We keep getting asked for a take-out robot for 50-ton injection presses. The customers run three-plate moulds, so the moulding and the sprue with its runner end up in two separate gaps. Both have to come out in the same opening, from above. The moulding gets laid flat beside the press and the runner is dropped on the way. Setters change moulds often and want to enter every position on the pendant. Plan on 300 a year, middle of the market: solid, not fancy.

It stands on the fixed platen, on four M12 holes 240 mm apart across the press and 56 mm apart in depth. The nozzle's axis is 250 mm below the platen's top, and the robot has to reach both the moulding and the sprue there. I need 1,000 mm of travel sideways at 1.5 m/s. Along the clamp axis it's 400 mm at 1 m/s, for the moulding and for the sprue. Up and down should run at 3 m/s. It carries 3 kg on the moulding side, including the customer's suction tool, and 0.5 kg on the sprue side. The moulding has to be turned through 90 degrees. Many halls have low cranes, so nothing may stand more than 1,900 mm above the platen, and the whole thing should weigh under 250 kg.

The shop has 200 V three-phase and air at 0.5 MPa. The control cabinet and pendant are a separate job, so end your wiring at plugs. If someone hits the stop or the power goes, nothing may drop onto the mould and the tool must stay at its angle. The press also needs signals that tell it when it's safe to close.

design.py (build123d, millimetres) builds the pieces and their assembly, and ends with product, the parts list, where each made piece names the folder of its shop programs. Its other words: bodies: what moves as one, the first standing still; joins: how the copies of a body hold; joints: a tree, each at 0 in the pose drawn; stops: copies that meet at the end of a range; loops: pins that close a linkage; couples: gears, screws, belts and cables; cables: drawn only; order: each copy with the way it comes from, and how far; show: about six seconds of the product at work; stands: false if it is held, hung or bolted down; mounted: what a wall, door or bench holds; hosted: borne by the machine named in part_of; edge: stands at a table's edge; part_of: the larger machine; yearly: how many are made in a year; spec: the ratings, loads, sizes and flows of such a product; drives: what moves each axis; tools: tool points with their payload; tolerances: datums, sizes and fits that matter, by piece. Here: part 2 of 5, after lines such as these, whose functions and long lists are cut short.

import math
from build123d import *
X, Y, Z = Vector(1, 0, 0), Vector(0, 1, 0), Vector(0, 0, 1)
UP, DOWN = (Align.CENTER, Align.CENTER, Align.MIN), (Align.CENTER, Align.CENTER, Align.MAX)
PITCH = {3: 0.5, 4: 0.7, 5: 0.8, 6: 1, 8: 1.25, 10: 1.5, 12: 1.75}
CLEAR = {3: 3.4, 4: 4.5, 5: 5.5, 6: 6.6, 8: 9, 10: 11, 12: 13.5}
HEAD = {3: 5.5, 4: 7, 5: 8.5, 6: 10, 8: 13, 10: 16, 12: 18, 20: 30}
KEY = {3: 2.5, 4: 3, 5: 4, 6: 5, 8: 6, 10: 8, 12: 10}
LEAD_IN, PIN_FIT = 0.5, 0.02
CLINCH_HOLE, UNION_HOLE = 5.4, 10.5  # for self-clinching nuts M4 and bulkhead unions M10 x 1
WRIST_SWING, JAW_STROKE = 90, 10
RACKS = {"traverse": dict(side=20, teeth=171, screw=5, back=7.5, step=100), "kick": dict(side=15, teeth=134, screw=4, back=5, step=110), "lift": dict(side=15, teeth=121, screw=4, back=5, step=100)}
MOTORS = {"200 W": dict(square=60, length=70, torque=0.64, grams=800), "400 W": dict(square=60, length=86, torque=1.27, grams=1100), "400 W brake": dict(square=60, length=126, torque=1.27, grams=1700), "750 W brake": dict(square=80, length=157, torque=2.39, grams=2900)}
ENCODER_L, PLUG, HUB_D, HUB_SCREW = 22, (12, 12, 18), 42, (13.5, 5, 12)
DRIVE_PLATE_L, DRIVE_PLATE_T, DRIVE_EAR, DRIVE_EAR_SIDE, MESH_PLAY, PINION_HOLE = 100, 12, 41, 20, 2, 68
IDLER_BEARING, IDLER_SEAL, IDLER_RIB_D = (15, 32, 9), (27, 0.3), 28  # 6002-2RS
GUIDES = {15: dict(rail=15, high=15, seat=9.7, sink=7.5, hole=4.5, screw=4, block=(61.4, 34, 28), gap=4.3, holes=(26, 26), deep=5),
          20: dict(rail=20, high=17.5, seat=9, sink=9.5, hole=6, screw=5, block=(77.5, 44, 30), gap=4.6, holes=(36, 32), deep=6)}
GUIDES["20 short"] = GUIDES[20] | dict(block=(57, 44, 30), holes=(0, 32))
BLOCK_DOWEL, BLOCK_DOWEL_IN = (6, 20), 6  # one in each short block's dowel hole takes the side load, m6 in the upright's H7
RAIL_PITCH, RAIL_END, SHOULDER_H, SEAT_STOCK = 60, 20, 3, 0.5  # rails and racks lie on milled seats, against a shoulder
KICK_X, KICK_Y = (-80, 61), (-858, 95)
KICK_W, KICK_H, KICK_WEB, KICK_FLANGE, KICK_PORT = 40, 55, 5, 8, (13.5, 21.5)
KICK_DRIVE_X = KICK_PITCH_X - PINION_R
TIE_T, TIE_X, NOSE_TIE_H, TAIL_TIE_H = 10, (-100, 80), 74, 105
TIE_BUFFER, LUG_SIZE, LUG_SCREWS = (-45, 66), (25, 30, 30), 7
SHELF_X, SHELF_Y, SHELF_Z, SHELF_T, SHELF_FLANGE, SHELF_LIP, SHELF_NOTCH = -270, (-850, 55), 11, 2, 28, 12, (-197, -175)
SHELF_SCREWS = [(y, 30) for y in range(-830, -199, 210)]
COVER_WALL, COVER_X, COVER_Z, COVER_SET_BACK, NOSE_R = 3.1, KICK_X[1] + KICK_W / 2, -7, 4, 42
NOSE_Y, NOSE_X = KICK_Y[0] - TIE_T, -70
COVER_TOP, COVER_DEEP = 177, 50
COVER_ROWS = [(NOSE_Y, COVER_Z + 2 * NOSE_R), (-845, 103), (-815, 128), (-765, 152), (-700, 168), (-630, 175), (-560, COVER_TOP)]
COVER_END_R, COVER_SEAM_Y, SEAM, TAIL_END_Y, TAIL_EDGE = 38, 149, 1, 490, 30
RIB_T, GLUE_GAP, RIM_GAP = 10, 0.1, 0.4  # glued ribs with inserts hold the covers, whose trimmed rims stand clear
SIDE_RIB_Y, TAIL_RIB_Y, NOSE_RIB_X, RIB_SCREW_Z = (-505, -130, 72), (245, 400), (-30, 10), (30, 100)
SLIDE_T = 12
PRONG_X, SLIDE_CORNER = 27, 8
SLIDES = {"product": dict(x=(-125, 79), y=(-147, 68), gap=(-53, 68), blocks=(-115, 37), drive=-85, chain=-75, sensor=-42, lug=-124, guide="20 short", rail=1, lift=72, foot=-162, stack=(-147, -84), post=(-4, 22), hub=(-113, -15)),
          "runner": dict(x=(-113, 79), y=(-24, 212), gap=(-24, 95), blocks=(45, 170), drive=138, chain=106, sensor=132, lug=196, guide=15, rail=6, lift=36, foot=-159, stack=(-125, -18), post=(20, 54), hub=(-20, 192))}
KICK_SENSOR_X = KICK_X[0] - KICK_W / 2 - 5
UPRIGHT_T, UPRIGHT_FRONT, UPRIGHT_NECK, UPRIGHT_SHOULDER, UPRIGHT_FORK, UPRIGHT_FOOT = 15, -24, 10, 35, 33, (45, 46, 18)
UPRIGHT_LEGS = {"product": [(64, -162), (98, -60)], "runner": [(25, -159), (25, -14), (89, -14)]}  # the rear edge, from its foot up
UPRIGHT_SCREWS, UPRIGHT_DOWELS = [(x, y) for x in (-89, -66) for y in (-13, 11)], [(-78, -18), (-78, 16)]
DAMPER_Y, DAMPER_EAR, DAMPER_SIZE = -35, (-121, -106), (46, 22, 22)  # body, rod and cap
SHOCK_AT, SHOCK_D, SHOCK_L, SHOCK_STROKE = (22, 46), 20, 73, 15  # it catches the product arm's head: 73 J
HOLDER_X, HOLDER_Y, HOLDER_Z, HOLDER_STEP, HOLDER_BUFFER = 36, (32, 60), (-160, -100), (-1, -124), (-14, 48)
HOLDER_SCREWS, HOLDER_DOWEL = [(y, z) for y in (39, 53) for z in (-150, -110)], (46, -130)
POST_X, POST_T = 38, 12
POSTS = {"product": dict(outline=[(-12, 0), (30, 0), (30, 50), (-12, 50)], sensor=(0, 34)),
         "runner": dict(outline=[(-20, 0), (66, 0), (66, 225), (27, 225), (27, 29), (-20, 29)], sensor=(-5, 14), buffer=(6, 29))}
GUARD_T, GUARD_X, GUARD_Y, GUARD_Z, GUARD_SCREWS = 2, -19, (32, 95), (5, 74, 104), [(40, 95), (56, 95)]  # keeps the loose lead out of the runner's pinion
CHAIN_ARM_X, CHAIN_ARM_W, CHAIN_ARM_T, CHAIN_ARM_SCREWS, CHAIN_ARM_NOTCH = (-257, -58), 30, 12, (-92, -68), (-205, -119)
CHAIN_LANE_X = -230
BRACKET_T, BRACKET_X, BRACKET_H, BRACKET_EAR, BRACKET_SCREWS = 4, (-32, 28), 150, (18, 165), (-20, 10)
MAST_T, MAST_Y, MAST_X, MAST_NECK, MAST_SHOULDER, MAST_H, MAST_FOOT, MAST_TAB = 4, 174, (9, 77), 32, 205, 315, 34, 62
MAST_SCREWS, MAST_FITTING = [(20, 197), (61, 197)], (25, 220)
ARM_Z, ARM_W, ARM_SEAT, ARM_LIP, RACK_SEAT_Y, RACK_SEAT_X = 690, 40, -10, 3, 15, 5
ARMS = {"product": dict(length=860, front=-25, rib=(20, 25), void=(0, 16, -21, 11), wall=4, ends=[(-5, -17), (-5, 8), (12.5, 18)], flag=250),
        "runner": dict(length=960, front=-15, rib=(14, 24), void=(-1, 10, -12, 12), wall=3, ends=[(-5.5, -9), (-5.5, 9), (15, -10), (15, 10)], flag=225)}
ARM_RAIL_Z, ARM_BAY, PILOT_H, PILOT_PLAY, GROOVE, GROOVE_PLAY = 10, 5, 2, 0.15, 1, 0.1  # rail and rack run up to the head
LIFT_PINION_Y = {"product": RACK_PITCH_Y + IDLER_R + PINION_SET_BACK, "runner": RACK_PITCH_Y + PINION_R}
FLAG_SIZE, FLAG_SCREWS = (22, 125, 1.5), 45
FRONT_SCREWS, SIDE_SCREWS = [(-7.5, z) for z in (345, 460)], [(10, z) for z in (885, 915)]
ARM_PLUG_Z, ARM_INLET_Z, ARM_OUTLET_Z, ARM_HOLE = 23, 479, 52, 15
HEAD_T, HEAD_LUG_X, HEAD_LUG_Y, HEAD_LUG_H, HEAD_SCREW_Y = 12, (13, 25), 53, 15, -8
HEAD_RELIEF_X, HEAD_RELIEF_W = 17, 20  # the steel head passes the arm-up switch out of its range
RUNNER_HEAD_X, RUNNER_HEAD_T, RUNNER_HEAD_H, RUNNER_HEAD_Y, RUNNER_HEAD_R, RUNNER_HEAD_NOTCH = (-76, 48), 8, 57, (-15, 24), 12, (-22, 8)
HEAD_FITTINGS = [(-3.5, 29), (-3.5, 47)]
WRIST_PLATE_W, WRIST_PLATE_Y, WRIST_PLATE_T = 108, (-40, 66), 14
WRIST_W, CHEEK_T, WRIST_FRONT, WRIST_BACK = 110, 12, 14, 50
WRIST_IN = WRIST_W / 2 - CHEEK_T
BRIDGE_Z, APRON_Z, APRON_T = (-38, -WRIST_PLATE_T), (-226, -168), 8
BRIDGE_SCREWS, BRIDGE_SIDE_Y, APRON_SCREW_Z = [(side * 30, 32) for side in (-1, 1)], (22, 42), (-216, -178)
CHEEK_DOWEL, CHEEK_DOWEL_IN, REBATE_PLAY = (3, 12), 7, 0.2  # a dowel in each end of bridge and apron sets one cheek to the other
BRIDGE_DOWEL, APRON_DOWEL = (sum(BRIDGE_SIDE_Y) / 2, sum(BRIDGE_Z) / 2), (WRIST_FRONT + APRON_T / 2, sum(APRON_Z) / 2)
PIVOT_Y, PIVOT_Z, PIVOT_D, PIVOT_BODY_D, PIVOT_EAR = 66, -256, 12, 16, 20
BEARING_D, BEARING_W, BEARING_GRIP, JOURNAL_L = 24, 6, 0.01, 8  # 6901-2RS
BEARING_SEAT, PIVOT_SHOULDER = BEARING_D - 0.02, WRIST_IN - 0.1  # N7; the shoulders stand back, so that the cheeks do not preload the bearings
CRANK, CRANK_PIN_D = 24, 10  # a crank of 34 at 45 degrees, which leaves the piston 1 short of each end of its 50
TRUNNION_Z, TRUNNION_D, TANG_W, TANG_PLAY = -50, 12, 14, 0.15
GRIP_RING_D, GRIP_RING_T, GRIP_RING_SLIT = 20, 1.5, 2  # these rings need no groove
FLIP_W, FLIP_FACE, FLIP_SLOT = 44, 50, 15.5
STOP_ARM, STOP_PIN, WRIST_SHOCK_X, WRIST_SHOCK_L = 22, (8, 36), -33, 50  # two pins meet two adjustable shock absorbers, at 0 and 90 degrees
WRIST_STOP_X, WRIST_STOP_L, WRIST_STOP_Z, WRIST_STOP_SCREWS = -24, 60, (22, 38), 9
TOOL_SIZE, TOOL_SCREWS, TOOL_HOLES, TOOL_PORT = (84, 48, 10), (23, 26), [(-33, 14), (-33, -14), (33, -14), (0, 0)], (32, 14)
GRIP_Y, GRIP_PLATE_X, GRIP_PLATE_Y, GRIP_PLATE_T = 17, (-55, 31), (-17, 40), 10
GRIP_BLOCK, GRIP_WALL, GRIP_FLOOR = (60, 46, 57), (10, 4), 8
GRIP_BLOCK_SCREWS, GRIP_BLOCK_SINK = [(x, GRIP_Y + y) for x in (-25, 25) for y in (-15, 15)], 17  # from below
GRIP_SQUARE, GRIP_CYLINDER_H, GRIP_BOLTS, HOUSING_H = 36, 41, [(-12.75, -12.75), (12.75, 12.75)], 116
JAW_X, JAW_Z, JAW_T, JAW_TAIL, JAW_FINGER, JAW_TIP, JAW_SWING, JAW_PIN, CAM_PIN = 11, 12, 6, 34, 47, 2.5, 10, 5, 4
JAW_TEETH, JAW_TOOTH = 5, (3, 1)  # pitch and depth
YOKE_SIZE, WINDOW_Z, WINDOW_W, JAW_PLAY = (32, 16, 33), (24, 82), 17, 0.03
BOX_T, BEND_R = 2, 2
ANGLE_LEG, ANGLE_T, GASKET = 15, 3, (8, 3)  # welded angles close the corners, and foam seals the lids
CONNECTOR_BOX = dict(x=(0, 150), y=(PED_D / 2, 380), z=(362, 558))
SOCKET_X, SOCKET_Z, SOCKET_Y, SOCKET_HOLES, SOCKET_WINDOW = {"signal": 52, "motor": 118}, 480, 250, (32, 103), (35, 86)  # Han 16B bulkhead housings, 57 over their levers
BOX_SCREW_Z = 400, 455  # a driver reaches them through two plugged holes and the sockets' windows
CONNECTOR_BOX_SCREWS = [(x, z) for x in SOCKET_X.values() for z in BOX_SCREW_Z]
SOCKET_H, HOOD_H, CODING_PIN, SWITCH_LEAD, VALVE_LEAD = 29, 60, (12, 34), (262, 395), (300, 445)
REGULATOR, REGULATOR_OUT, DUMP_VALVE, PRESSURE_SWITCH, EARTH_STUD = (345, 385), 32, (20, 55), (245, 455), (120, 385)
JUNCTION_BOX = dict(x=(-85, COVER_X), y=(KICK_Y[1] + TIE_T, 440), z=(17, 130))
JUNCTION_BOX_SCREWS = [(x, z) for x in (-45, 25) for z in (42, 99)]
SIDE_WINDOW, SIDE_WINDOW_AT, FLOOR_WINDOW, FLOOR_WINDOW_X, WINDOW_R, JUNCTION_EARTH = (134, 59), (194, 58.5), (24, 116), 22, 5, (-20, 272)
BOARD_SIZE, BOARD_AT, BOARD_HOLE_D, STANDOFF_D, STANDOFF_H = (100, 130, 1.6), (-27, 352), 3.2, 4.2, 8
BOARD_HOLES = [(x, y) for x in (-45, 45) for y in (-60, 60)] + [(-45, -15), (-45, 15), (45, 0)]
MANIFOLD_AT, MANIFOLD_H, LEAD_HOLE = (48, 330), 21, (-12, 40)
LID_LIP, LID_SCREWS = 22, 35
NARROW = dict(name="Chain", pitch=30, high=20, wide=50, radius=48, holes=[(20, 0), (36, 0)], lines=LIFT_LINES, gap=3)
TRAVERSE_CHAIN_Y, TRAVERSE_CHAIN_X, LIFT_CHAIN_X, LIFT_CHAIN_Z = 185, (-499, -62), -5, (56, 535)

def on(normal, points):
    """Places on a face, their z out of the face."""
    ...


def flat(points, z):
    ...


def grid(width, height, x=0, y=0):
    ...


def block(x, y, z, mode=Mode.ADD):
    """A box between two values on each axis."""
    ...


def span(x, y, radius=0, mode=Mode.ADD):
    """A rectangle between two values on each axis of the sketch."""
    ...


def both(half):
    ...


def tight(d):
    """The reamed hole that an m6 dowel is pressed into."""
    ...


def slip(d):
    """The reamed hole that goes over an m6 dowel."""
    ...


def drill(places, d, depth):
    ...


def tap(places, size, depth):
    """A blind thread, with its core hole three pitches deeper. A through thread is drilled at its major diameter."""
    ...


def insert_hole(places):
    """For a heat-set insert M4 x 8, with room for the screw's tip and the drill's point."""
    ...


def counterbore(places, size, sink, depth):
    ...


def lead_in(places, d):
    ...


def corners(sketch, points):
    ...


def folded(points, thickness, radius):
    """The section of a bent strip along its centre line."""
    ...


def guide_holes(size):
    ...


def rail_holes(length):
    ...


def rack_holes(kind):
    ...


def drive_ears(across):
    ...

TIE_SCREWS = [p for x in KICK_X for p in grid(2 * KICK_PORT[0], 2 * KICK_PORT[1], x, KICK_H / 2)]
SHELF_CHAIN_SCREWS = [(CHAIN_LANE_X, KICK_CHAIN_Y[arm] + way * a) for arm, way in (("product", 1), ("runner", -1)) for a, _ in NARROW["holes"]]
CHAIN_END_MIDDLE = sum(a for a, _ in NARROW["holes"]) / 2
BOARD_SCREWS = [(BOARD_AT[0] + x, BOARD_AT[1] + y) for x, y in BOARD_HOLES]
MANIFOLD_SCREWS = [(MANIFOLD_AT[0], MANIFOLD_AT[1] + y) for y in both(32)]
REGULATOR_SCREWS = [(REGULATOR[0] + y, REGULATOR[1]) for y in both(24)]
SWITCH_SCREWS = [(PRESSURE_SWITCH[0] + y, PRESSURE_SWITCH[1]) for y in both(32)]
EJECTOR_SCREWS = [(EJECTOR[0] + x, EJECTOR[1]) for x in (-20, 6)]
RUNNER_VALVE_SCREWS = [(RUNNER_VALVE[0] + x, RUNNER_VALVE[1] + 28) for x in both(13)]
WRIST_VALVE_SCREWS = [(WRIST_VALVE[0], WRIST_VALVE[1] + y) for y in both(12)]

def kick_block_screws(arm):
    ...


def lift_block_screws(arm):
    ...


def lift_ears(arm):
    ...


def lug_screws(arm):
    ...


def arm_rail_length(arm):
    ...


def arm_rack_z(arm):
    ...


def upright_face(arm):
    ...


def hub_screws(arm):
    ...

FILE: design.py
def make_nose_tie():
    with BuildPart() as plate:  # it stands in x and z, its face toward the beams on y = 0
        with BuildSketch(Plane.XZ):
            span(TIE_X, (0, NOSE_TIE_H), 3)
        extrude(amount=TIE_T)
        counterbore(on(-Y, [(x, -TIE_T, z) for x, z in TIE_SCREWS]), 5, 5.5, TIE_T)
        drill(on(-Y, [(x, -TIE_T, RIB_SCREW_Z[0]) for x in NOSE_RIB_X]), CLEAR[4], TIE_T)
        drill(on(-Y, [(TIE_BUFFER[0], -TIE_T, TIE_BUFFER[1])]), 6, TIE_T)
    return plate.part


def make_tail_tie():
    with BuildPart() as plate:
        with BuildSketch(Plane.XZ):
            span(TIE_X, (0, TAIL_TIE_H), 3)
        extrude(amount=-TIE_T)
        counterbore(on(Y, [(x, TIE_T, z) for x, z in TIE_SCREWS]), 5, 5.5, TIE_T)
        drill(on(Y, [(x, TIE_T, z) for x, z in JUNCTION_BOX_SCREWS]), 5, TIE_T)
        drill(on(Y, [(TIE_BUFFER[0], TIE_T, TIE_BUFFER[1])]), 6, TIE_T)
        drill(on(Y, [(LEAD_HOLE[0], TIE_T, LEAD_HOLE[1])]), 10, TIE_T)
    return plate.part


def make_chain_shelf():
    wall, floor = KICK_X[0] - KICK_W / 2, SHELF_Z - SHELF_T / 2
    with BuildPart() as shelf:  # under both kick chains' lower runs, and notched round the traverse motor
        section = folded([(wall - SHELF_T / 2, SHELF_Z + SHELF_FLANGE), (wall - SHELF_T / 2, floor), (SHELF_X, floor), (SHELF_X, SHELF_Z + SHELF_LIP)], SHELF_T, BEND_R)
        extrude(Plane.XZ.offset(-SHELF_Y[0]) * section, amount=SHELF_Y[1] - SHELF_Y[0], dir=Y)
        block((SHELF_NOTCH[0], wall), (SHELF_NOTCH[1], SHELF_Y[1]), (0, KICK_H), Mode.SUBTRACT)
        drill(on(X, [(wall, y, z) for y, z in SHELF_SCREWS]), CLEAR[4], SHELF_T)
        drill(on(X, [(wall, SIDE_RIB_Y[0], RIB_SCREW_Z[0])]), 10, SHELF_T)
        drill(on(Z, flat(SHELF_CHAIN_SCREWS, SHELF_Z)), CLINCH_HOLE, SHELF_T)
    return shelf.part


# ================================================================ covers

def cover_section(top, deep, inset):
    """Three arcs from rim to rim. The sketch's x points out from the rim, its y up."""
    half, middle = (top - COVER_Z) / 2, (top + COVER_Z) / 2
    small = COVER_END_R if half > NOSE_R + 0.01 else NOSE_R
    if small == NOSE_R:
        large, joint = NOSE_R, math.radians(50)
    else:
        large = (deep ** 2 + (half - small) ** 2 - small ** 2) / (2 * (deep - small))
        joint = math.atan2(half - small, large - deep)
    rim = math.acos(COVER_SET_BACK / (small - inset))

    def end(angle, side):
        return (small - inset) * math.cos(angle) - COVER_SET_BACK, middle + side * (half - small + (small - inset) * math.sin(angle))

    with BuildSketch(mode=Mode.PRIVATE) as section:
        with BuildLine():
            ThreePointArc(end(rim, -1), end((rim + joint) / 2, -1), end(joint, -1))
            ThreePointArc(end(joint, -1), (deep - inset - COVER_SET_BACK, middle), end(joint, 1))
            ThreePointArc(end(joint, 1), end((rim + joint) / 2, 1), end(rim, 1))
            Line(end(rim, 1), end(rim, -1))
        make_face()
    return section.sketch


def rim_to_rim(top, deep, inset, steps=24):
    arcs = Wire(cover_section(top, deep, inset).edges().filter_by(GeomType.CIRCLE))
    points = [arcs @ (k / steps) for k in range(steps + 1)]
    return points if points[0].Y < points[-1].Y else points[::-1]


def side_cover_body(inset, steps=14):
    """The nose's half circle grows into the full section along the crest; the wall is measured square to the slope."""
    nose_top, grow = COVER_ROWS[0][1], COVER_TOP - COVER_ROWS[0][1]
    crest = Edge.make_spline([Vector(*row) for row in COVER_ROWS], [Vector(1, 1.25), X])
    skins = list(zip(*(rim_to_rim(top, deep, wall) for wall in (0, COVER_WALL) for top, deep in ((nose_top, NOSE_R), (COVER_TOP, COVER_DEEP)))))
    sections = []
    for k in range(steps + 1):
        (y, top, _), (run, rise, _) = crest @ (k / steps), crest % (k / steps)
        share, points = (top - nose_top) / grow, []
        for nose, full, nose_in, full_in in skins:
            outer, inner = nose + (full - nose) * share, nose_in + (full_in - nose_in) * share
            slope = (full - nose).dot((inner - outer).normalized()) * rise / run / grow
            points.append(outer + (inner - outer) * (inset / COVER_WALL * math.hypot(1, slope)))
        curve = Edge.make_spline(points, parameters=list(range(len(points))))
        sections.append(Plane.XZ.offset(-y) * Face(Wire([curve, Edge.make_line(points[-1], points[0])])))
    with BuildPart() as body:
        loft(sections)
        extrude(sections[-1], amount=COVER_SEAM_Y - COVER_ROWS[-1][0], dir=Y)
    return body.part


def make_side_cover():
    with BuildPart() as cover:
        add(side_cover_body(0))
        add(side_cover_body(COVER_WALL), mode=Mode.SUBTRACT)
        split(bisect_by=Plane.YZ.offset(RIM_GAP))
    return cover.part


def tail_cover_body(inset):
    with BuildPart() as body:
        section = cover_section(COVER_TOP, COVER_DEEP, inset)
        extrude(Plane.XZ.offset(-COVER_SEAM_Y - SEAM) * section, amount=TAIL_END_Y - COVER_SEAM_Y - SEAM - inset, dir=Y)
        fillet([e for e in body.edges().group_by(Axis.Y)[-1] if e.geom_type == GeomType.CIRCLE], TAIL_EDGE - inset)
    return body.part


def make_tail_cover():
    with BuildPart() as cover:
        add(tail_cover_body(0))
        add(tail_cover_body(COVER_WALL), mode=Mode.SUBTRACT)
        split(bisect_by=Plane.YZ.offset(RIM_GAP))
    return cover.part


def nose_cover_body(inset):
    ends = NOSE_X, COVER_X - COVER_SET_BACK
    with BuildPart() as body:
        with BuildSketch():
            with Locations((sum(ends) / 2, 0)):
                SlotCenterToCenter(ends[1] - ends[0], 2 * (NOSE_R - inset))
            split(bisect_by=Plane.XZ, keep=Keep.BOTTOM)
        revolve(axis=Axis.X)
        block(both(200), (-COVER_SET_BACK, -2 * NOSE_R), both(2 * NOSE_R), Mode.INTERSECT)
    return body.part


def make_nose_cover():
    with BuildPart() as cover:
        add(nose_cover_body(0))
        add(nose_cover_body(COVER_WALL), mode=Mode.SUBTRACT)
        split(bisect_by=Plane.XZ.offset(COVER_SET_BACK + RIM_GAP))
    return cover.part


def make_cover_rib():
    with BuildPart() as rib:
        extrude(Plane.XZ * cover_section(COVER_TOP, COVER_DEEP, COVER_WALL + GLUE_GAP), amount=RIB_T / 2, both=True)
        insert_hole(on(-X, [(0, 0, z) for z in RIB_SCREW_Z]))
    return rib.part


def make_nose_rib():
    with BuildPart() as rib:
        with BuildSketch(Plane.YZ):
            Circle(NOSE_R - COVER_WALL - GLUE_GAP)
            span((-COVER_SET_BACK, -2 * NOSE_R), both(2 * NOSE_R), mode=Mode.INTERSECT)
        extrude(amount=RIB_T / 2, both=True)
        insert_hole(on(Y, [(0, -COVER_SET_BACK, RIB_SCREW_Z[0] - COVER_Z - NOSE_R)]))
    return rib.part


# ================================================================ slides

def slide_plate(arm):
    """A fork round the arm: the product slide opens to the rear and the runner slide to the front, so that the arms come close."""
    s, product = SLIDES[arm], arm == "product"
    left = upright_face(arm) - UPRIGHT_T
    with BuildPart() as plate:
        with BuildSketch():
            span(s["x"], s["y"], 4)
            span((left, PRONG_X), (s["gap"][0], s["gap"][1] + 20) if product else (s["gap"][0] - 20, s["gap"][1]), 5.5, Mode.SUBTRACT)
            with Locations((KICK_DRIVE_X, s["drive"])):
                Circle(PINION_HOLE / 2, mode=Mode.SUBTRACT)
            if product:
                span((KICK_DRIVE_X - 26, KICK_DRIVE_X + 26), (s["drive"], 0), mode=Mode.SUBTRACT)
        extrude(amount=-SLIDE_T)
        counterbore(on(Z, flat(kick_block_screws(arm), 0)), 4, 4.5, SLIDE_T)
        drill(on(Z, [(KICK_DRIVE_X + a, s["drive"] + b, 0) for a, b in drive_ears(False)] + [(x, s["chain"], 0) for x in CHAIN_ARM_SCREWS] + flat(lug_screws(arm), 0)), 5, SLIDE_T)
        drill(on(Z, flat(UPRIGHT_SCREWS, 0)), 8, SLIDE_T)
        drill(on(Z, flat(UPRIGHT_DOWELS, 0)), tight(4), SLIDE_T)
        drill(on(Z, [(KICK_SENSOR_X, s["sensor"], 0)]), 8, SLIDE_T)  # M8 x 1
        drill(on(Z, flat(hub_screws(arm), 0)), 3, SLIDE_T)
        counterbore(on(-Z, [(POST_X, y, -SLIDE_T) for y in s["post"]]), 5, 5.5, SLIDE_T)
        if product:
            drill(on(Z, flat(EJECTOR_SCREWS, 0)), 3, SLIDE_T)
            tap(on(-Y, [(x, s["y"][0], -SLIDE_T / 2) for x in BRACKET_SCREWS]), 5, 12)
            tap(on(Y, [(KICK_X[1], s["y"][1], -SLIDE_T / 2)]), 6, 12)
        else:
            drill(on(Z, flat(MAST_SCREWS, 0)), 5, SLIDE_T)
    return plate.part


def make_product_slide():
    return slide_plate("product")


def make_runner_slide():
    return slide_plate("runner")


def make_stop_lug():
    """Hangs under a slide, down to the buffer in the tie."""
    with BuildPart() as lug:
        Box(*LUG_SIZE, align=DOWN)
        drill(on(Z, [(0, y, 0) for y in both(LUG_SCREWS)]), CLEAR[5], LUG_SIZE[2])
    return lug.part


def upright(arm):
    """Its leg carries the two lift blocks down between the kick beams; its fork carries the lift drive."""
    s, face, leg, y = SLIDES[arm], upright_face(arm), UPRIGHT_LEGS[arm], LIFT_PINION_Y[arm]
    back, middle, axis, front, rear, product = face - UPRIGHT_T, face - UPRIGHT_T / 2, s["lift"], UPRIGHT_FRONT, leg[-1][0], arm == "product"
    top, hollow = axis + DRIVE_PLATE_L / 2, (UPRIGHT_NECK, UPRIGHT_SHOULDER)
    with BuildPart() as plate:
        with BuildSketch(Plane.YZ.offset(back)) as outline:
            Polygon((front, s["foot"]), *leg, (rear, top), (UPRIGHT_NECK, top), hollow, (front, UPRIGHT_SHOULDER), align=None)
            if product:
                span((DAMPER_Y - 8, front), DAMPER_EAR)
                fillet(corners(outline, [(front, z) for z in DAMPER_EAR]), 3)
            fillet(corners(outline, [hollow] if product else [hollow, leg[1]]), SLIDE_CORNER)
            span((y - UPRIGHT_FORK, rear + 20), (axis - UPRIGHT_FORK, axis + UPRIGHT_FORK), SLIDE_CORNER, Mode.SUBTRACT)
        extrude(amount=UPRIGHT_T)
        block((back - UPRIGHT_FOOT[0], back), (front, front + UPRIGHT_FOOT[1]), (0, UPRIGHT_FOOT[2]))
        counterbore(on(-X, [(back, *p) for p in lift_block_screws(arm)]), GUIDES[s["guide"]]["screw"], 8 if product else 7.5, UPRIGHT_T)
        drill(on(-X, [(back, y - a, axis - b) for a, b in lift_ears(arm)]), 5, UPRIGHT_T)
        drill(on(Z, flat(UPRIGHT_SCREWS, UPRIGHT_FOOT[2])), CLEAR[8], UPRIGHT_FOOT[2])
        drill(on(-Z, flat(UPRIGHT_DOWELS, 0)), slip(4), UPRIGHT_FOOT[2])
        if product:
            drill(on(-X, [(back, *p) for p in HOLDER_SCREWS]), CLEAR[6], UPRIGHT_T)
            drill(on(-X, [(back, *HOLDER_DOWEL)]), tight(8), UPRIGHT_T)
            drill(on(-X, [(back, s["rail"], z) for z in s["stack"]]), BLOCK_DOWEL[0], UPRIGHT_T)
            drill(on(-Z, [(middle, DAMPER_Y, DAMPER_EAR[0])]), 10, DAMPER_EAR[1] - DAMPER_EAR[0])  # M10 x 1
        else:
            tap(on(-Z, [(middle, s["rail"], s["foot"])]), 6, 12)
    return plate.part


def make_product_upright():
    return upright("product")


def make_runner_upright():
    return upright("runner")


def make_shock_holder():
    """Stands out from the product upright's leg: the shock absorber for the down stroke above, the buffer for the up stroke below."""
    face, (bottom, top) = upright_face("product"), HOLDER_Z
    with BuildPart() as holder:
        with BuildSketch(Plane.XZ.offset(-HOLDER_Y[0])) as outline:
            Polygon((face, bottom), (HOLDER_STEP[0], bottom), HOLDER_STEP, (HOLDER_X, HOLDER_STEP[1]), (HOLDER_X, top), (face, top), align=None)
            fillet(corners(outline, [HOLDER_STEP]), 7.5)
        extrude(amount=HOLDER_Y[1] - HOLDER_Y[0], dir=Y)
        drill(on(Z, flat([SHOCK_AT], top)), SHOCK_D, top - HOLDER_STEP[1])  # M20 x 1.5
        tap(on(-Z, flat([HOLDER_BUFFER], bottom)), 6, 12)
        tap(on(-X, [(face, *p) for p in HOLDER_SCREWS]), 6, 17)
        drill(on(-X, [(face, *HOLDER_DOWEL)]), slip(8), 17)
    return holder.part


def make_pinion_guard():
    half, wall, (front, rear), (bottom, roof, top) = GUARD_T / 2, POST_X - POST_T / 2, GUARD_Y, GUARD_Z
    relief = GUARD_T + BEND_R + 2
    with BuildPart() as guard:
        extrude(Plane.XZ.offset(-front) * folded([(GUARD_X, roof + half), (wall - half, roof + half), (wall - half, top)], GUARD_T, BEND_R), amount=rear - relief - front, dir=Y)
        extrude(Plane.YZ.offset(GUARD_X) * folded([(front, roof + half), (rear - half, roof + half), (rear - half, bottom)], GUARD_T, BEND_R), amount=wall - relief - GUARD_X, dir=X)
        drill(on(X, [(wall, *p) for p in GUARD_SCREWS]), CLEAR[4], GUARD_T)
    return guard.part


def post(arm):
    """Holds the arm-up sensor; the runner's also the pinion's guard, and the buffer that catches the arm's head."""
    p = POSTS[arm]
    with BuildPart() as plate:
        with BuildSketch(Plane.YZ.offset(POST_X - POST_T / 2)) as outline:
            Polygon(*p["outline"], align=None)
            if arm == "runner":
                fillet(corners(outline, [p["outline"][-2]]), SLIDE_CORNER)
        extrude(amount=POST_T)
        tap(on(-Z, [(POST_X, y, 0) for y in SLIDES[arm]["post"]]), 5, 12)
        if arm == "runner":
            tap(on(Z, [(POST_X, *p["buffer"])]), 6, 12)
            drill(on(X, [(POST_X + POST_T / 2, *hole) for hole in GUARD_SCREWS]), 4, POST_T)
        drill(on(X, [(POST_X + POST_T / 2, *p["sensor"])]), 8, POST_T)  # M8 x 1
    return plate.part


def make_product_post():
    return post("product")


def make_runner_post():
    return post("runner")


def make_chain_arm():
    with BuildPart() as bar:
        with BuildSketch():
            span(CHAIN_ARM_X, both(CHAIN_ARM_W / 2))
            span(CHAIN_ARM_NOTCH, (0, CHAIN_ARM_W), SLIDE_CORNER, Mode.SUBTRACT)  # clears the traverse motor
        extrude(amount=CHAIN_ARM_T)
        drill(on(Z, [(x, 0, CHAIN_ARM_T) for x in CHAIN_ARM_SCREWS]), CLEAR[5], CHAIN_ARM_T)
        drill(on(Z, [(CHAIN_LANE_X, a - CHAIN_END_MIDDLE, CHAIN_ARM_T) for a, _ in NARROW["holes"]]), 4, CHAIN_ARM_T)
    return bar.part


def make_chain_bracket():
    """Stands on the product slide's front edge, which is y = 0, and holds the lift chain's fixed end."""
    left, right = BRACKET_X
    with BuildPart() as bracket:
        section = folded([(left, -BRACKET_T / 2), (right, -BRACKET_T / 2), (right, 22)], BRACKET_T, BRACKET_T)
        extrude(Plane.XY.offset(4) * section, amount=BRACKET_H - 4, dir=Z)
        block((left, right - 10), (-BRACKET_T, 0), (-SLIDE_T, 4))
        block((left, left + BRACKET_EAR[0]), (-BRACKET_T, 0), (BRACKET_H, BRACKET_EAR[1]))
        with BuildSketch(Plane.XZ):
            with Locations((LIFT_CHAIN_X, 44)):  # for a cable tie
                SlotOverall(26, 6)
            with Locations((left + BRACKET_EAR[0] / 2, BRACKET_H - 14)):
                Circle(3.5)
        extrude(amount=BRACKET_T, mode=Mode.SUBTRACT)
        drill(on(Y, [(x, 0, -SLIDE_T / 2) for x in BRACKET_SCREWS]), CLEAR[5], BRACKET_T)
        drill(on(Y, [(LIFT_CHAIN_X, 0, LIFT_CHAIN_Z[0] - a) for a, _ in NARROW["holes"]]), 4, BRACKET_T)
    return bracket.part


def make_hose_mast():
    face, half = MAST_Y + MAST_T / 2, MAST_T / 2
    with BuildPart() as mast:
        section = folded([(MAST_Y + MAST_FOOT, half), (face, half), (face, MAST_H - half), (MAST_Y + MAST_TAB, MAST_H - half)], MAST_T, MAST_T)
        extrude(Plane.YZ.offset(MAST_X[0]) * section, amount=MAST_X[1] - MAST_X[0], dir=X)
        block((MAST_X[0] + MAST_NECK, MAST_X[1]), (MAST_Y, MAST_Y + MAST_TAB), (MAST_SHOULDER, MAST_H), Mode.SUBTRACT)
        drill(on(Z, flat(MAST_SCREWS, MAST_T)), CLEAR[5], MAST_T)
        drill(on(Z, flat([MAST_FITTING], MAST_H)), UNION_HOLE, MAST_T)
        drill(on(-Y, [(x, MAST_Y, z) for x, z in RUNNER_VALVE_SCREWS]), 4, MAST_T)
    return mast.part


# ================================================================ arms

def arm_section(arm):
    """The extrusion before its seats are milled: a lip in front hides the rail, a rib behind takes the rack's screws."""
    a = ARMS[arm]
    half, front, (rib_x, rib_y), seat, side, back = ARM_W / 2, a["front"], a["rib"], ARM_SEAT - SHOULDER_H, RACK_SEAT_X - SEAT_STOCK, RACK_SEAT_Y + SEAT_STOCK
    rib = [(half, rib_y)] if rib_x == half else [(half, RACK_SEAT_Y), (rib_x, RACK_SEAT_Y), (rib_x, rib_y)]
    with BuildSketch(mode=Mode.PRIVATE) as section:
        Polygon((-half, front), (half, front), *rib, (side, rib_y), (side, back), (seat, back), (seat, front + ARM_LIP), (-half, front + ARM_LIP), align=None)
        fillet(corners(section, [(-half, front), (half, front), rib[0]]), 1)
        span(a["void"][:2], a["void"][2:], 2, Mode.SUBTRACT)
        span((a["void"][0], half - a["wall"]), both(ARM_BAY), 2, Mode.SUBTRACT)
    return section.sketch


def rail_shoulder(arm):
    return SLIDES[arm]["rail"] - GUIDES[SLIDES[arm]["guide"]]["rail"] / 2


def arm_pilot(arm):
    """A boss on z = 0 that enters the arm's hollow."""
    left, right, front, rear = ARMS[arm]["void"]
    with BuildSketch(mode=Mode.PRIVATE) as outline:
        span((left + PILOT_PLAY, right - PILOT_PLAY), (front + PILOT_PLAY, rear - PILOT_PLAY), 2)
    return outline.sketch


def arm_bar(arm):
    a, size = ARMS[arm], GUIDES[SLIDES[arm]["guide"]]["screw"]
    inside, whole = sum(a["void"][:2]) / 2, (0, a["length"])
    with BuildPart() as bar:
        extrude(arm_section(arm), amount=a["length"])
        block((-ARM_W, ARM_SEAT), (rail_shoulder(arm), ARM_W), whole, Mode.SUBTRACT)
        block((-ARM_W, RACK_SEAT_X), (RACK_SEAT_Y, ARM_W), whole, Mode.SUBTRACT)
        drill(on(-X, [(ARM_SEAT, SLIDES[arm]["rail"], ARM_RAIL_Z + s) for s in rail_holes(arm_rail_length(arm))]), size, a["void"][0] - ARM_SEAT)
        drill(on(-X, [(RACK_SEAT_X, RACK_SEAT_Y + RACKS["lift"]["back"], arm_rack_z(arm) + s) for s in rack_holes("lift")]), 4, a["rib"][0] - RACK_SEAT_X)
        for way, z in zip((-Z, Z), whole):
            tap(on(way, flat(a["ends"], z)), 5, 16)
        drill(on(X, [(ARM_W / 2, 0, a["flag"] + z) for z in both(FLAG_SCREWS)]), 3, a["wall"])
        drill(on(X, [(ARM_W / 2, sum(a["void"][2:]) / 2, ARM_OUTLET_Z)]), ARM_HOLE, ARM_W / 2 - a["void"][1] + 1)
        if arm == "product":
            drill(on(-Y, [(inside, a["front"], z) for z in (ARM_PLUG_Z, ARM_INLET_Z)]), ARM_HOLE, 6)
            tap(on(-Y, [(x, a["front"], z) for x, z in FRONT_SCREWS + [(LIFT_CHAIN_X, LIFT_CHAIN_Z[1] - s) for s, _ in NARROW["holes"]]]), 4, 9)
        else:
            drill(on(X, [(ARM_W / 2, *p) for p in SIDE_SCREWS]), 4, ARM_W / 2 - a["void"][1] + 1)
    return bar.part


def make_product_arm():
    return arm_bar("product")


def make_runner_arm():
    return arm_bar("runner")


def make_flag():
    with BuildPart() as flag:
        with BuildSketch():
            RectangleRounded(*FLAG_SIZE[:2], 2)
            with Locations(*[(0, z) for z in both(FLAG_SCREWS)]):
                Circle(CLEAR[3] / 2, mode=Mode.SUBTRACT)
        extrude(amount=FLAG_SIZE[2])
    return flag.part


def make_product_head():
    """Its lug passes beside the gears and meets the shock absorber."""
    a, half, (left, right) = ARMS["product"], ARM_W / 2, HEAD_LUG_X
    front, rear = a["front"], a["rib"][1]
    with BuildPart() as head:
        with BuildSketch() as outline:
            relief = [(HEAD_RELIEF_X, y) for y in both(HEAD_RELIEF_W / 2)]
            flanks = (half, HEAD_RELIEF_X - half - HEAD_RELIEF_W / 2), (right, right - HEAD_RELIEF_X + HEAD_RELIEF_W / 2)
            Polygon((-half, front), (half, front), flanks[0], *relief, flanks[1], (right, HEAD_LUG_Y), (left, HEAD_LUG_Y), (left, rear), (-half, rear), align=None)
            fillet(corners(outline, relief + [(left, rear)]), 5.5)
        extrude(amount=HEAD_T)
        block(HEAD_LUG_X, (rear + 6, HEAD_LUG_Y), (-HEAD_LUG_H, 0))
        counterbore(on(Z, flat(a["ends"], HEAD_T)), 5, 5.5, HEAD_T)
        tap(on(-X, [(-half, HEAD_SCREW_Y, HEAD_T / 2)]), 5, 10)
    return head.part


def make_runner_head():
    a, half = ARMS["runner"], RUNNER_HEAD_T / 2
    with BuildPart() as head:
        section = folded([(RUNNER_HEAD_X[1], half), (RUNNER_HEAD_X[0] + half, half), (RUNNER_HEAD_X[0] + half, RUNNER_HEAD_H)], RUNNER_HEAD_T, RUNNER_HEAD_R)
        extrude(Plane.XZ.offset(-RUNNER_HEAD_Y[0]) * section, amount=RUNNER_HEAD_Y[1] - RUNNER_HEAD_Y[0], dir=Y)
        block((RUNNER_HEAD_X[0], RUNNER_HEAD_NOTCH[0]), (RUNNER_HEAD_NOTCH[1], RUNNER_HEAD_Y[1]), (0, RUNNER_HEAD_H), Mode.SUBTRACT)  # clears the upright
        drill(on(Z, flat(a["ends"], RUNNER_HEAD_T)), CLEAR[5], RUNNER_HEAD_T)
        drill(on(Z, [(sum(a["void"][:2]) / 2, 0, RUNNER_HEAD_T)]), ARM_HOLE, RUNNER_HEAD_T)
        drill(on(-X, [(RUNNER_HEAD_X[0], *p) for p in HEAD_FITTINGS]), UNION_HOLE, RUNNER_HEAD_T)
    return head.part


# ================================================================ wrist

def make_wrist_plate():
    """A boss locates it in the arm, and a groove takes the wrist's frame."""
    thick = WRIST_PLATE_T + GROOVE
    with BuildPart() as plate:
        with BuildSketch():
            span(both(WRIST_PLATE_W / 2), WRIST_PLATE_Y, 3)
        extrude(amount=-thick)
        extrude(arm_pilot("product"), amount=PILOT_H)
        block(both(WRIST_W), (WRIST_FRONT - PIN_FIT, WRIST_BACK + PIN_FIT), (-thick, -WRIST_PLATE_T), Mode.SUBTRACT)
        counterbore(on(-Z, flat(ARMS["product"]["ends"], -thick)), 5, 6 + GROOVE, thick)
        drill(on(Z, flat(BRIDGE_SCREWS, 0)), CLEAR[6], thick)
        drill(on(Z, flat(WRIST_VALVE_SCREWS, 0)), 3, thick)
    return plate.part


def make_wrist_bridge():
    with BuildPart() as bridge:
        block(both(WRIST_IN + GROOVE), (WRIST_FRONT, WRIST_BACK), BRIDGE_Z)
        tap(on(Z, flat(BRIDGE_SCREWS, BRIDGE_Z[1])), 6, 13)
        for side in (-1, 1):
            tap(on(side * X, [(side * (WRIST_IN + GROOVE), y, sum(BRIDGE_Z) / 2) for y in BRIDGE_SIDE_Y]), 5, 12)
            drill(on(side * X, [(side * (WRIST_IN + GROOVE), *BRIDGE_DOWEL)]), tight(CHEEK_DOWEL[0]), CHEEK_DOWEL_IN + 1)
    return bridge.part


def wrist_stop_screws():
    return [(PIVOT_Y + y, PIVOT_Z + sum(WRIST_STOP_Z) / 2) for y in both(WRIST_STOP_SCREWS)]


def cheek(side):
    """A rebate takes the bridge, and two blind holes the dowels; the left cheek's higher ear has a groove for the stop block."""
    outside, inside, out = side * WRIST_W / 2, side * WRIST_IN, side * X
    with BuildPart() as plate:
        with BuildSketch(Plane.YZ.offset(inside)) as outline:
            knee = WRIST_BACK, PIVOT_Z + (PIVOT_EAR if side > 0 else WRIST_STOP_Z[1] + 6)
            span((WRIST_FRONT, WRIST_BACK), (PIVOT_Z - PIVOT_EAR, BRIDGE_Z[1]))
            span((WRIST_FRONT, PIVOT_Y), (PIVOT_Z - PIVOT_EAR, knee[1]))
            with Locations((PIVOT_Y, PIVOT_Z)):
                Circle(PIVOT_EAR)
            if side < 0:
                span((PIVOT_Y, PIVOT_Y + PIVOT_EAR), (PIVOT_Z, knee[1]))
            fillet(corners(outline, [knee]), SLIDE_CORNER)
        extrude(amount=side * CHEEK_T)
        block((inside, inside + side * GROOVE), (WRIST_FRONT, WRIST_BACK), (BRIDGE_Z[0] - REBATE_PLAY, BRIDGE_Z[1]), Mode.SUBTRACT)
        drill(on(-out, [(inside + side * GROOVE, *BRIDGE_DOWEL), (inside, *APRON_DOWEL)]), slip(CHEEK_DOWEL[0]), CHEEK_DOWEL[1] - CHEEK_DOWEL_IN + 1.5)
        if side < 0:
            block((inside, inside - GROOVE), (WRIST_FRONT, PIVOT_Y + PIVOT_EAR), (PIVOT_Z + WRIST_STOP_Z[0] - PIN_FIT, PIVOT_Z + WRIST_STOP_Z[1] + PIN_FIT), Mode.SUBTRACT)
            counterbore(on(out, [(outside, *p) for p in wrist_stop_screws()]), 5, 5.5, CHEEK_T)
        seat = on(-out, [(inside, PIVOT_Y, PIVOT_Z)])
        drill(seat, BEARING_SEAT, BEARING_W)
        drill(seat, BEARING_D - 4, CHEEK_T)
        lead_in(seat, BEARING_SEAT)
        counterbore(on(out, [(outside, y, sum(BRIDGE_Z) / 2) for y in BRIDGE_SIDE_Y] + [(outside, PIVOT_Y - CRANK, TRUNNION_Z)]), 5, 5.5, CHEEK_T)
        drill(on(out, [(outside, WRIST_FRONT + APRON_T / 2, z) for z in APRON_SCREW_Z]), CLEAR[4], CHEEK_T)
    return plate.part


def make_right_cheek():
    return cheek(1)


def make_left_cheek():
    return cheek(-1)


def make_wrist_stop():
    """About the pivot; it holds a shock absorber before the pivot and one behind it."""
    with BuildPart() as stop:
        block((-WRIST_IN - GROOVE, WRIST_STOP_X), both(WRIST_STOP_L / 2), WRIST_STOP_Z)
        drill(on(Z, [(WRIST_SHOCK_X, y, WRIST_STOP_Z[1]) for y in both(STOP_ARM)]), 10, WRIST_STOP_Z[1] - WRIST_STOP_Z[0])  # M10 x 1
        tap(on(-X, [(-WRIST_IN - GROOVE, y, sum(WRIST_STOP_Z) / 2) for y in both(WRIST_STOP_SCREWS)]), 5, 13)
    return stop.part


def make_apron():
    with BuildPart() as plate:
        block(both(WRIST_IN), (WRIST_FRONT, WRIST_FRONT + APRON_T), APRON_Z)
        for side in (-1, 1):
            tap(on(side * X, [(side * WRIST_IN, WRIST_FRONT + APRON_T / 2, z) for z in APRON_SCREW_Z]), 4, 10)
            drill(on(side * X, [(side * WRIST_IN, *APRON_DOWEL)]), tight(CHEEK_DOWEL[0]), CHEEK_DOWEL_IN + 1)
    return plate.part


def make_trunnion():
    """Ties the cheeks and carries the cylinder between two grip rings; it bends both ways at every swing, and is left plain."""
    with BuildPart() as bar:
        Cylinder(TRUNNION_D / 2, 2 * WRIST_IN)
        chamfer(bar.edges().filter_by(GeomType.CIRCLE), LEAD_IN)
        for side in (-1, 1):
            tap(on(side * Z, [(0, 0, side * WRIST_IN)]), 5, 12)
    return bar.part


def make_pivot_shaft():
    with BuildPart() as shaft:
        Cylinder((PIVOT_D + BEARING_GRIP) / 2, 2 * (WRIST_IN + JOURNAL_L))
        chamfer(shaft.edges().filter_by(GeomType.CIRCLE), LEAD_IN)
        Cylinder(PIVOT_BODY_D / 2 - 0.01, 2 * PIVOT_SHOULDER)
        chamfer([e for e in shaft.edges().filter_by(GeomType.CIRCLE) if e.radius > PIVOT_D / 2 + 1], LEAD_IN)
    return shaft.part

def make_flip_block():
    """About the pivot: its face carries the tool plate, its ears the crank pin, its left side the stop pins."""
    boss, high, keel = 16, TOOL_SIZE[1] / 2, STOP_ARM + STOP_PIN[0]
    with BuildPart() as flip:
        with BuildSketch(Plane.YZ):
            with BuildLine():
                Polyline((boss, 0), (STOP_PIN[0], -keel), (-STOP_PIN[0], -keel), (-FLIP_FACE, -high + 4), (-FLIP_FACE, high - 4), (-CRANK - 7, CRANK + 7))
                RadiusArc((-CRANK - 7, CRANK + 7), (-CRANK + 7, CRANK + 7), 9.9)
                Line((-CRANK + 7, CRANK + 7), (boss * math.sqrt(0.5), boss * math.sqrt(0.5)))
                RadiusArc((boss * math.sqrt(0.5), boss * math.sqrt(0.5)), (boss, 0), boss)
            make_face()
        extrude(amount=FLIP_W / 2, both=True)
        block(both(FLIP_SLOT / 2), (-FLIP_FACE, boss), (CRANK - 14, 2 * CRANK), Mode.SUBTRACT)
        drill(on(X, [(FLIP_W / 2, 0, 0)]), PIVOT_BODY_D, FLIP_W)
        drill(on(X, [(FLIP_W / 2, -CRANK, CRANK)]), tight(CRANK_PIN_D), FLIP_W)
        lead_in(on(X, [(FLIP_W / 2, 0, 0)]), PIVOT_BODY_D)
        drill(on(-X, [(-FLIP_W / 2, -STOP_ARM, 0), (-FLIP_W / 2, 0, -STOP_ARM)]), tight(STOP_PIN[0]), STOP_PIN[1] / 2 + 2)
        tap(on(-Y, [(x, -FLIP_FACE, z) for x, z in grid(*TOOL_SCREWS)]), 5, 13)
        drill(on(Y, [(x, boss, 0) for x in both(15)]), 5, boss - 4)
    return flip.part


def make_tool_plate():
    """A groove locates it on the flip block; the user's suction tool lies flat on its face, on the four M5 holes."""
    thick = TOOL_SIZE[2] + GROOVE
    with BuildPart() as plate:
        with BuildSketch(Plane.XY.offset(-GROOVE)):
            RectangleRounded(*TOOL_SIZE[:2], 6)
        extrude(amount=thick)
        block(both(FLIP_W / 2 + GROOVE_PLAY), both(TOOL_SIZE[1]), (-GROOVE, 0), Mode.SUBTRACT)
        counterbore(on(Z, flat(grid(*TOOL_SCREWS), TOOL_SIZE[2])), 5, 5.5, thick)
        drill(on(Z, flat(TOOL_HOLES, TOOL_SIZE[2])), 5, thick)
        drill(on(Z, flat([TOOL_PORT], TOOL_SIZE[2])), UNION_HOLE, thick)
    return plate.part


# ================================================================ sprue gripper

def make_gripper_plate():
    with BuildPart() as plate:
        with BuildSketch():
            span(GRIP_PLATE_X, GRIP_PLATE_Y, 3)
        extrude(amount=-GRIP_PLATE_T)
        extrude(arm_pilot("runner"), amount=PILOT_H)
        counterbore(on(-Z, flat(ARMS["runner"]["ends"], -GRIP_PLATE_T)), 5, 5.5, GRIP_PLATE_T)
        drill(on(Z, flat(GRIP_BLOCK_SCREWS, 0)), 4, GRIP_PLATE_T)
    return plate.part


def make_gripper_block():
    with BuildPart() as cup:
        Box(*GRIP_BLOCK, align=UP)
        with BuildSketch(Plane.XY.offset(GRIP_FLOOR)):
            RectangleRounded(GRIP_BLOCK[0] - 2 * GRIP_WALL[0], GRIP_BLOCK[1] - 2 * GRIP_WALL[1], 7.5)
        extrude(amount=GRIP_BLOCK[2], mode=Mode.SUBTRACT)
        counterbore(on(-Z, [(x, y - GRIP_Y, 0) for x, y in GRIP_BLOCK_SCREWS]), 4, GRIP_BLOCK_SINK, GRIP_BLOCK[2])
        drill(on(Z, flat(GRIP_BOLTS, GRIP_FLOOR)), CLEAR[5], GRIP_FLOOR)
    return cup.part


def make_jaw_housing():
    with BuildPart() as housing:
        Box(GRIP_SQUARE, GRIP_SQUARE, HOUSING_H, align=UP)
        with BuildSketch(Plane.YZ):
            span(both(WINDOW_W / 2), WINDOW_Z, 5.5)
            span(both(JAW_T / 2 + 0.25), (0, WINDOW_Z[0] + 6))
        extrude(amount=GRIP_SQUARE, both=True, mode=Mode.SUBTRACT)
        drill(on(Z, [(0, 0, HOUSING_H)]), 11, HOUSING_H - WINDOW_Z[1] + 4)
        tap(on(Z, flat(GRIP_BOLTS, HOUSING_H)), 5, 14)
        drill(on(-Y, [(x, -GRIP_SQUARE / 2, JAW_Z) for x in both(JAW_X)]), tight(JAW_PIN), GRIP_SQUARE)
    return housing.part


def jaw_slot_end():
    """Where the yoke's pin lies in the right jaw when it is shut."""
    a, rise = math.radians(JAW_SWING), JAW_TAIL - JAW_STROKE
    return -rise * math.sin(a), rise * math.cos(a)


def make_jaw():
    """About its pivot, the finger down; the yoke's pin runs down the slanted slot and shuts it. The toothed face leans by the swing, so that both shut parallel."""
    top, bottom = Vector(0, JAW_TAIL), Vector(*jaw_slot_end())
    way, (pitch, deep) = (top - bottom).normalized(), JAW_TOOTH
    up = Y.rotate(Axis.Z, JAW_SWING)
    teeth = [Vector(-JAW_TIP, -JAW_FINGER) + up * (k * pitch / 2) + up.cross(Z) * (deep * (k % 2)) for k in range(2 * JAW_TEETH, 0, -1)]
    with BuildPart() as jaw:
        with BuildSketch():
            Polygon((-JAW_TIP, -JAW_FINGER), (JAW_TIP, -JAW_FINGER), (JAW_TIP + 1, -14), (6, -6), (6, JAW_TAIL + 3), (3, JAW_TAIL + 6.5), (-3.5, JAW_TAIL + 6.5), (-9.5, JAW_TAIL - 11), (-6, -4), (-JAW_TIP, -14), (-JAW_TIP, teeth[0].Y + 6), *[(p.X, p.Y) for p in teeth], align=None)
            Circle((JAW_PIN + JAW_PLAY) / 2, mode=Mode.SUBTRACT)
            SlotCenterPoint((top + bottom) / 2, top + way * 0.5, CAM_PIN + 0.1, mode=Mode.SUBTRACT)
        extrude(amount=JAW_T / 2, both=True)
    return jaw.part


def make_yoke():
    """Its cam pins lie on z = 0."""
    with BuildPart() as yoke:
        block(both(YOKE_SIZE[0] / 2), both(YOKE_SIZE[1] / 2), (-5, YOKE_SIZE[2] - 5))
        block(both(YOKE_SIZE[0]), both(JAW_T / 2 + 0.25), (-5, 18), Mode.SUBTRACT)
        drill(on(-Y, [(x, -YOKE_SIZE[1] / 2, 0) for x in both(JAW_X)]), tight(CAM_PIN), YOKE_SIZE[1])
        drill(on(Z, [(0, 0, YOKE_SIZE[2] - 5)]), 6, YOKE_SIZE[2] - 23)
    return yoke.part


# ================================================================ boxes and board

def tray(width, length, high):
    """A sheet box open to +z, about the middle of its floor's underside; angles close its corners."""
    half, corner = BOX_T / 2, BOX_T + BEND_R + 1
    with BuildPart(mode=Mode.PRIVATE) as box:
        for plane, across, along in ((Plane.XZ, width, length), (Plane.YZ, length, width)):
            section = folded([(half - across / 2, high), (half - across / 2, half), (across / 2 - half, half), (across / 2 - half, high)], BOX_T, BEND_R)
            extrude(plane * section, amount=along / 2 - corner, both=True)
    return box.part


def lid(width, length):
    """Stands its gasket's squeezed height over z = 0; its lips hang over the ends of the length."""
    half = BOX_T / 2
    with BuildPart() as cover:
        reach = length / 2 + 0.1 + half
        extrude(Plane.YZ * folded([(-reach, -LID_LIP), (-reach, half + BEND_R), (reach, half + BEND_R), (reach, -LID_LIP)], BOX_T, BEND_R), amount=width / 2, both=True)
        for side in (-1, 1):
            drill(on(side * Y, [(x, side * (reach + half), -LID_LIP / 2) for x in both(LID_SCREWS)]), CLEAR[4], BOX_T)
    return cover.part


def corner_angle(deep):
    """From the floor's bend up to the rim of a box so deep; its weld also closes the bend's relief."""
    with BuildPart() as angle:
        block((0, ANGLE_LEG), (0, ANGLE_T), (BOX_T + BEND_R, deep))
        block((0, ANGLE_T), (0, ANGLE_LEG), (BOX_T + BEND_R, deep))
    return angle.part


def make_corner_angle():
    return corner_angle(box_size(CONNECTOR_BOX)[0])


def make_junction_angle():
    return corner_angle(box_size(JUNCTION_BOX)[2])


def box_size(box):
    return [box[k][1] - box[k][0] for k in "xyz"]


def box_middle(box):
    return Vector(*(sum(box[k]) / 2 for k in "xyz"))


def make_connector_box():
    """Its floor is the right wall; the lid closes the left side."""
    (left, right), (front, rear), (bottom, top) = (CONNECTOR_BOX[k] for k in "xyz")
    deep, long, high = box_size(CONNECTOR_BOX)
    middle = box_middle(CONNECTOR_BOX)
    with BuildPart() as box:
        add(Plane(origin=(right, middle.Y, middle.Z), x_dir=Y, z_dir=-X) * tray(long, high, deep))
        drill(on(-Y, [(x, front, z) for x, z in CONNECTOR_BOX_SCREWS]), CLEAR[5], BOX_T)
        for x in SOCKET_X.values():
            drill(on(Y, [(x, rear, BOX_SCREW_Z[0])]), ARM_HOLE, BOX_T)
            block([x + d for d in both(SOCKET_WINDOW[0] / 2)], (rear - BOX_T, rear), [SOCKET_Z + d for d in both(SOCKET_WINDOW[1] / 2)], Mode.SUBTRACT)
            block([x + d for d in both(SOCKET_WINDOW[0] / 2)], [SOCKET_Y + d for d in both(SOCKET_WINDOW[1] / 2)], (bottom, bottom + BOX_T), Mode.SUBTRACT)
            drill(on(Y, [(a, rear, b) for a, b in grid(*SOCKET_HOLES, x, SOCKET_Z)]), CLINCH_HOLE, BOX_T)
            drill(on(-Z, flat(grid(*SOCKET_HOLES, x, SOCKET_Y), bottom)), CLINCH_HOLE, BOX_T)
        drill(on(X, [(right, y, z) for y, z in REGULATOR_SCREWS + SWITCH_SCREWS + [EARTH_STUD]]), CLINCH_HOLE, BOX_T)
        drill(on(X, [(right, *SWITCH_LEAD), (right, *VALVE_LEAD)]), 8, BOX_T)
        for way, z in ((-Z, bottom), (Z, top)):
            drill(on(way, [(left + LID_LIP / 2, middle.Y + d, z) for d in both(LID_SCREWS)]), CLINCH_HOLE, BOX_T)
    return box.part


def make_connector_lid():
    return lid(*box_size(CONNECTOR_BOX)[1:])


def make_junction_box():
    (left, right), (front, rear), (bottom, top) = (JUNCTION_BOX[k] for k in "xyz")
    middle = box_middle(JUNCTION_BOX)
    with BuildPart() as box:
        add(Pos(middle.X, middle.Y, bottom) * tray(*box_size(JUNCTION_BOX)))
        drill(on(-Y, [(x, front, z) for x, z in JUNCTION_BOX_SCREWS]), CLEAR[5], BOX_T)
        drill(on(-Y, [(LEAD_HOLE[0], front, LEAD_HOLE[1])]), 10, BOX_T)
        with BuildSketch(Plane.XY.offset(bottom)):  # the loom comes up here
            with Locations((FLOOR_WINDOW_X, TRAVERSE_CHAIN_Y)):
                RectangleRounded(*FLOOR_WINDOW, WINDOW_R)
        extrude(amount=BOX_T, mode=Mode.SUBTRACT)
        with BuildSketch(Plane.YZ.offset(left)):  # and leaves here for the kick chains
            with Locations(SIDE_WINDOW_AT):
                RectangleRounded(*SIDE_WINDOW, WINDOW_R)
        extrude(amount=BOX_T, mode=Mode.SUBTRACT)
        drill(on(-Z, flat(BOARD_SCREWS, bottom)), STANDOFF_D, BOX_T)
        drill(on(-Z, flat(MANIFOLD_SCREWS + [JUNCTION_EARTH], bottom)), CLINCH_HOLE, BOX_T)
        drill(on(X, [(right, y, z) for y in TAIL_RIB_Y for z in RIB_SCREW_Z]), CLEAR[4], BOX_T)
        for way, y in ((-Y, front), (Y, rear)):
            drill(on(way, [(middle.X + d, y, top - LID_LIP / 2) for d in both(LID_SCREWS)]), CLINCH_HOLE, BOX_T)
    return box.part


def make_junction_lid():
    return lid(*box_size(JUNCTION_BOX)[:2])


def make_board():
    with BuildPart() as board:
        with BuildSketch():
            Rectangle(*BOARD_SIZE[:2])
            with Locations(*BOARD_HOLES):
                Circle(BOARD_HOLE_D / 2, mode=Mode.SUBTRACT)
        extrude(amount=BOARD_SIZE[2])
    return board.part


# ================================================================ standard parts

def hexagon(across_flats, z, high):
    with BuildSketch(Plane.XY.offset(z), mode=Mode.PRIVATE) as outline:
        RegularPolygon(across_flats / 2, 6, major_radius=False)
    return Solid.extrude(outline.sketch.face(), Z * high)


def turned(*profile):
    """A body of revolution about z from its (radius, z) corners."""
    with BuildPart(mode=Mode.PRIVATE) as part:
        with BuildSketch(Plane.XZ):
            Polygon(*profile, align=None)
        revolve(axis=Axis.Z)
    return part.part


def ring(bore, outside, high, z=0):
    return turned((bore / 2, z), (outside / 2, z), (outside / 2, z + high), (bore / 2, z + high))


def shank(size, length):
    tip = 0.12 * size
    return [(0, -length), (size / 2 - tip, -length), (size / 2, tip - length), (size / 2, 0)]


def cap_screw(size, length):
    r = HEAD[size] / 2
    with BuildPart() as screw:
        add(turned(*shank(size, length), (r, 0), (r, 0.9 * size), (0.9 * r, size), (0, size)))
        add(hexagon(KEY[size], 0.45 * size, size), mode=Mode.SUBTRACT)
    return screw.part


def button_screw(size, length):
    r, high = 0.95 * size, 0.55 * size
    with BuildPart() as screw:
        add(turned(*shank(size, length), (r, 0), (r, 0.15 * high), (0.91 * r, 0.4 * high), (0.41 * r, high), (0, high)))
        add(hexagon(KEY[size] - 0.5 - (size > 4) / 2, 0.4 * high, size), mode=Mode.SUBTRACT)
    return screw.part


def set_screw(size, length):
    with BuildPart() as screw:
        add(turned(*shank(size, length), (0, 0)))
        add(hexagon(size / 2, -2.3, size), mode=Mode.SUBTRACT)
    return screw.part


def dowel(d, length):
    end = d / 10
    return turned((0, 0), (d / 2 - end, 0), (d / 2, end), (d / 2, length - end), (d / 2 - end, length), (0, length))


def diamond_pin(d, length, pressed):
    """The second pin of a pair: above its shank it bears only on two lands, which look along y."""
    with BuildPart() as pin:
        add(dowel(d, length))
        with BuildSketch(Plane.XY.offset(pressed + 1)):
            Rectangle(2 * d, 2 * d)
            Polygon((0, -0.65 * d), (0.45 * d, 0), (0, 0.65 * d), (-0.45 * d, 0), align=None, mode=Mode.SUBTRACT)
        extrude(amount=length, mode=Mode.SUBTRACT)
    return pin.part


def nut(size, high):
    flats = HEAD[size]
    with BuildPart() as body:
        add(hexagon(flats, 0, high))
        add(turned((size / 2, 0), (flats / 2, 0), (0.58 * flats, high / 5), (0.58 * flats, 0.8 * high), (flats / 2, high), (size / 2, high)), mode=Mode.INTERSECT)
    return body.part


def clinch_nut():
    return turned((2, -0.9), (CLINCH_HOLE / 2, -0.9), (CLINCH_HOLE / 2, 0), (3.95, 0), (3.95, 2), (2, 2))


def grip_ring():
    with BuildPart() as clip:
        add(ring(tight(TRUNNION_D), GRIP_RING_D, GRIP_RING_T))
        block((0, GRIP_RING_D), both(GRIP_RING_SLIT / 2), (0, GRIP_RING_T), Mode.SUBTRACT)
    return clip.part


def bearing_ring(outer):
    return ring(15.9, BEARING_D, BEARING_W) if outer else ring(PIVOT_D, 15.8, BEARING_W)


def idler_bearing_ring(outer):
    """The seals stand back from the faces, so that washer, shim and shoulder touch the inner ring only."""
    (bore, outside, wide), (seal, back) = IDLER_BEARING, IDLER_SEAL
    if not outer:
        return ring(bore, 20.4, wide)
    with BuildPart() as race:
        add(ring(20.5, outside, wide))
        drill(on(-Z, [(0, 0, 0)]) + on(Z, [(0, 0, wide)]), seal, back)
    return race.part


# ================================================================ bought units

def thread(size, start, way, length, male=False, pitch=None):
    return {"male": male, "d": size, "pitch": pitch or PITCH[size], "from": list(start), "to": list(Vector(start) + way * length)}


def rail_section(size, play=0):
    half, high = GUIDES[size]["rail"] / 2 + play, GUIDES[size]["high"] + play
    side = [(half, 0), (half, 0.35 * high), (half - 2, 0.5 * high), (half - 2, 0.62 * high), (half, 0.77 * high), (half, high - 1.5), (half - 1.5, high)]
    with BuildSketch(Plane.YZ, mode=Mode.PRIVATE) as section:
        Polygon(*side, *[(-y, z) for y, z in reversed(side)], align=None)
    return section.sketch


def guide_rail(size, length):
    g = GUIDES[size]
    with BuildPart() as rail:
        extrude(rail_section(size), amount=length, dir=X)
        holes = on(Z, [(s, 0, g["high"]) for s in rail_holes(length)])
        drill(holes, g["sink"], g["high"] - g["seat"])
        drill(holes, g["hole"], g["high"])
    return rail.part


def guide_block(size):
    """A steel body between two end caps with wipers."""
    g = GUIDES[size]
    long, wide, high = g["block"]
    with BuildPart() as runner:
        block(both(0.325 * long), both(wide / 2), (g["gap"], high))
        block(both(long / 2), both(wide / 2 - 0.5), (g["gap"], high - 1))
        extrude(rail_section(size, 0.04), amount=long, both=True, mode=Mode.SUBTRACT)
        drill(on(Z, flat(guide_holes(size), high)), g["screw"], g["deep"] + 1)
        if size == "20 short":
            drill(on(Z, [(0, 0, high)]), tight(BLOCK_DOWEL[0]), BLOCK_DOWEL_IN + 1)
    return runner.part


def guide_block_threads(size):
    g = GUIDES[size]
    return [thread(g["screw"], p, -Z, g["deep"] + 1) for p in flat(guide_holes(size), g["block"][2])]


def motor_plugs(kind):
    """Power and encoder plug, on the motor's -x side."""
    m = MOTORS[kind]
    return [Vector(-m["square"] / 2 - PLUG[0] / 2, side * 7.5, z) for side, z in ((-1, 34 - m["length"]), (1, 10 - m["length"]))]
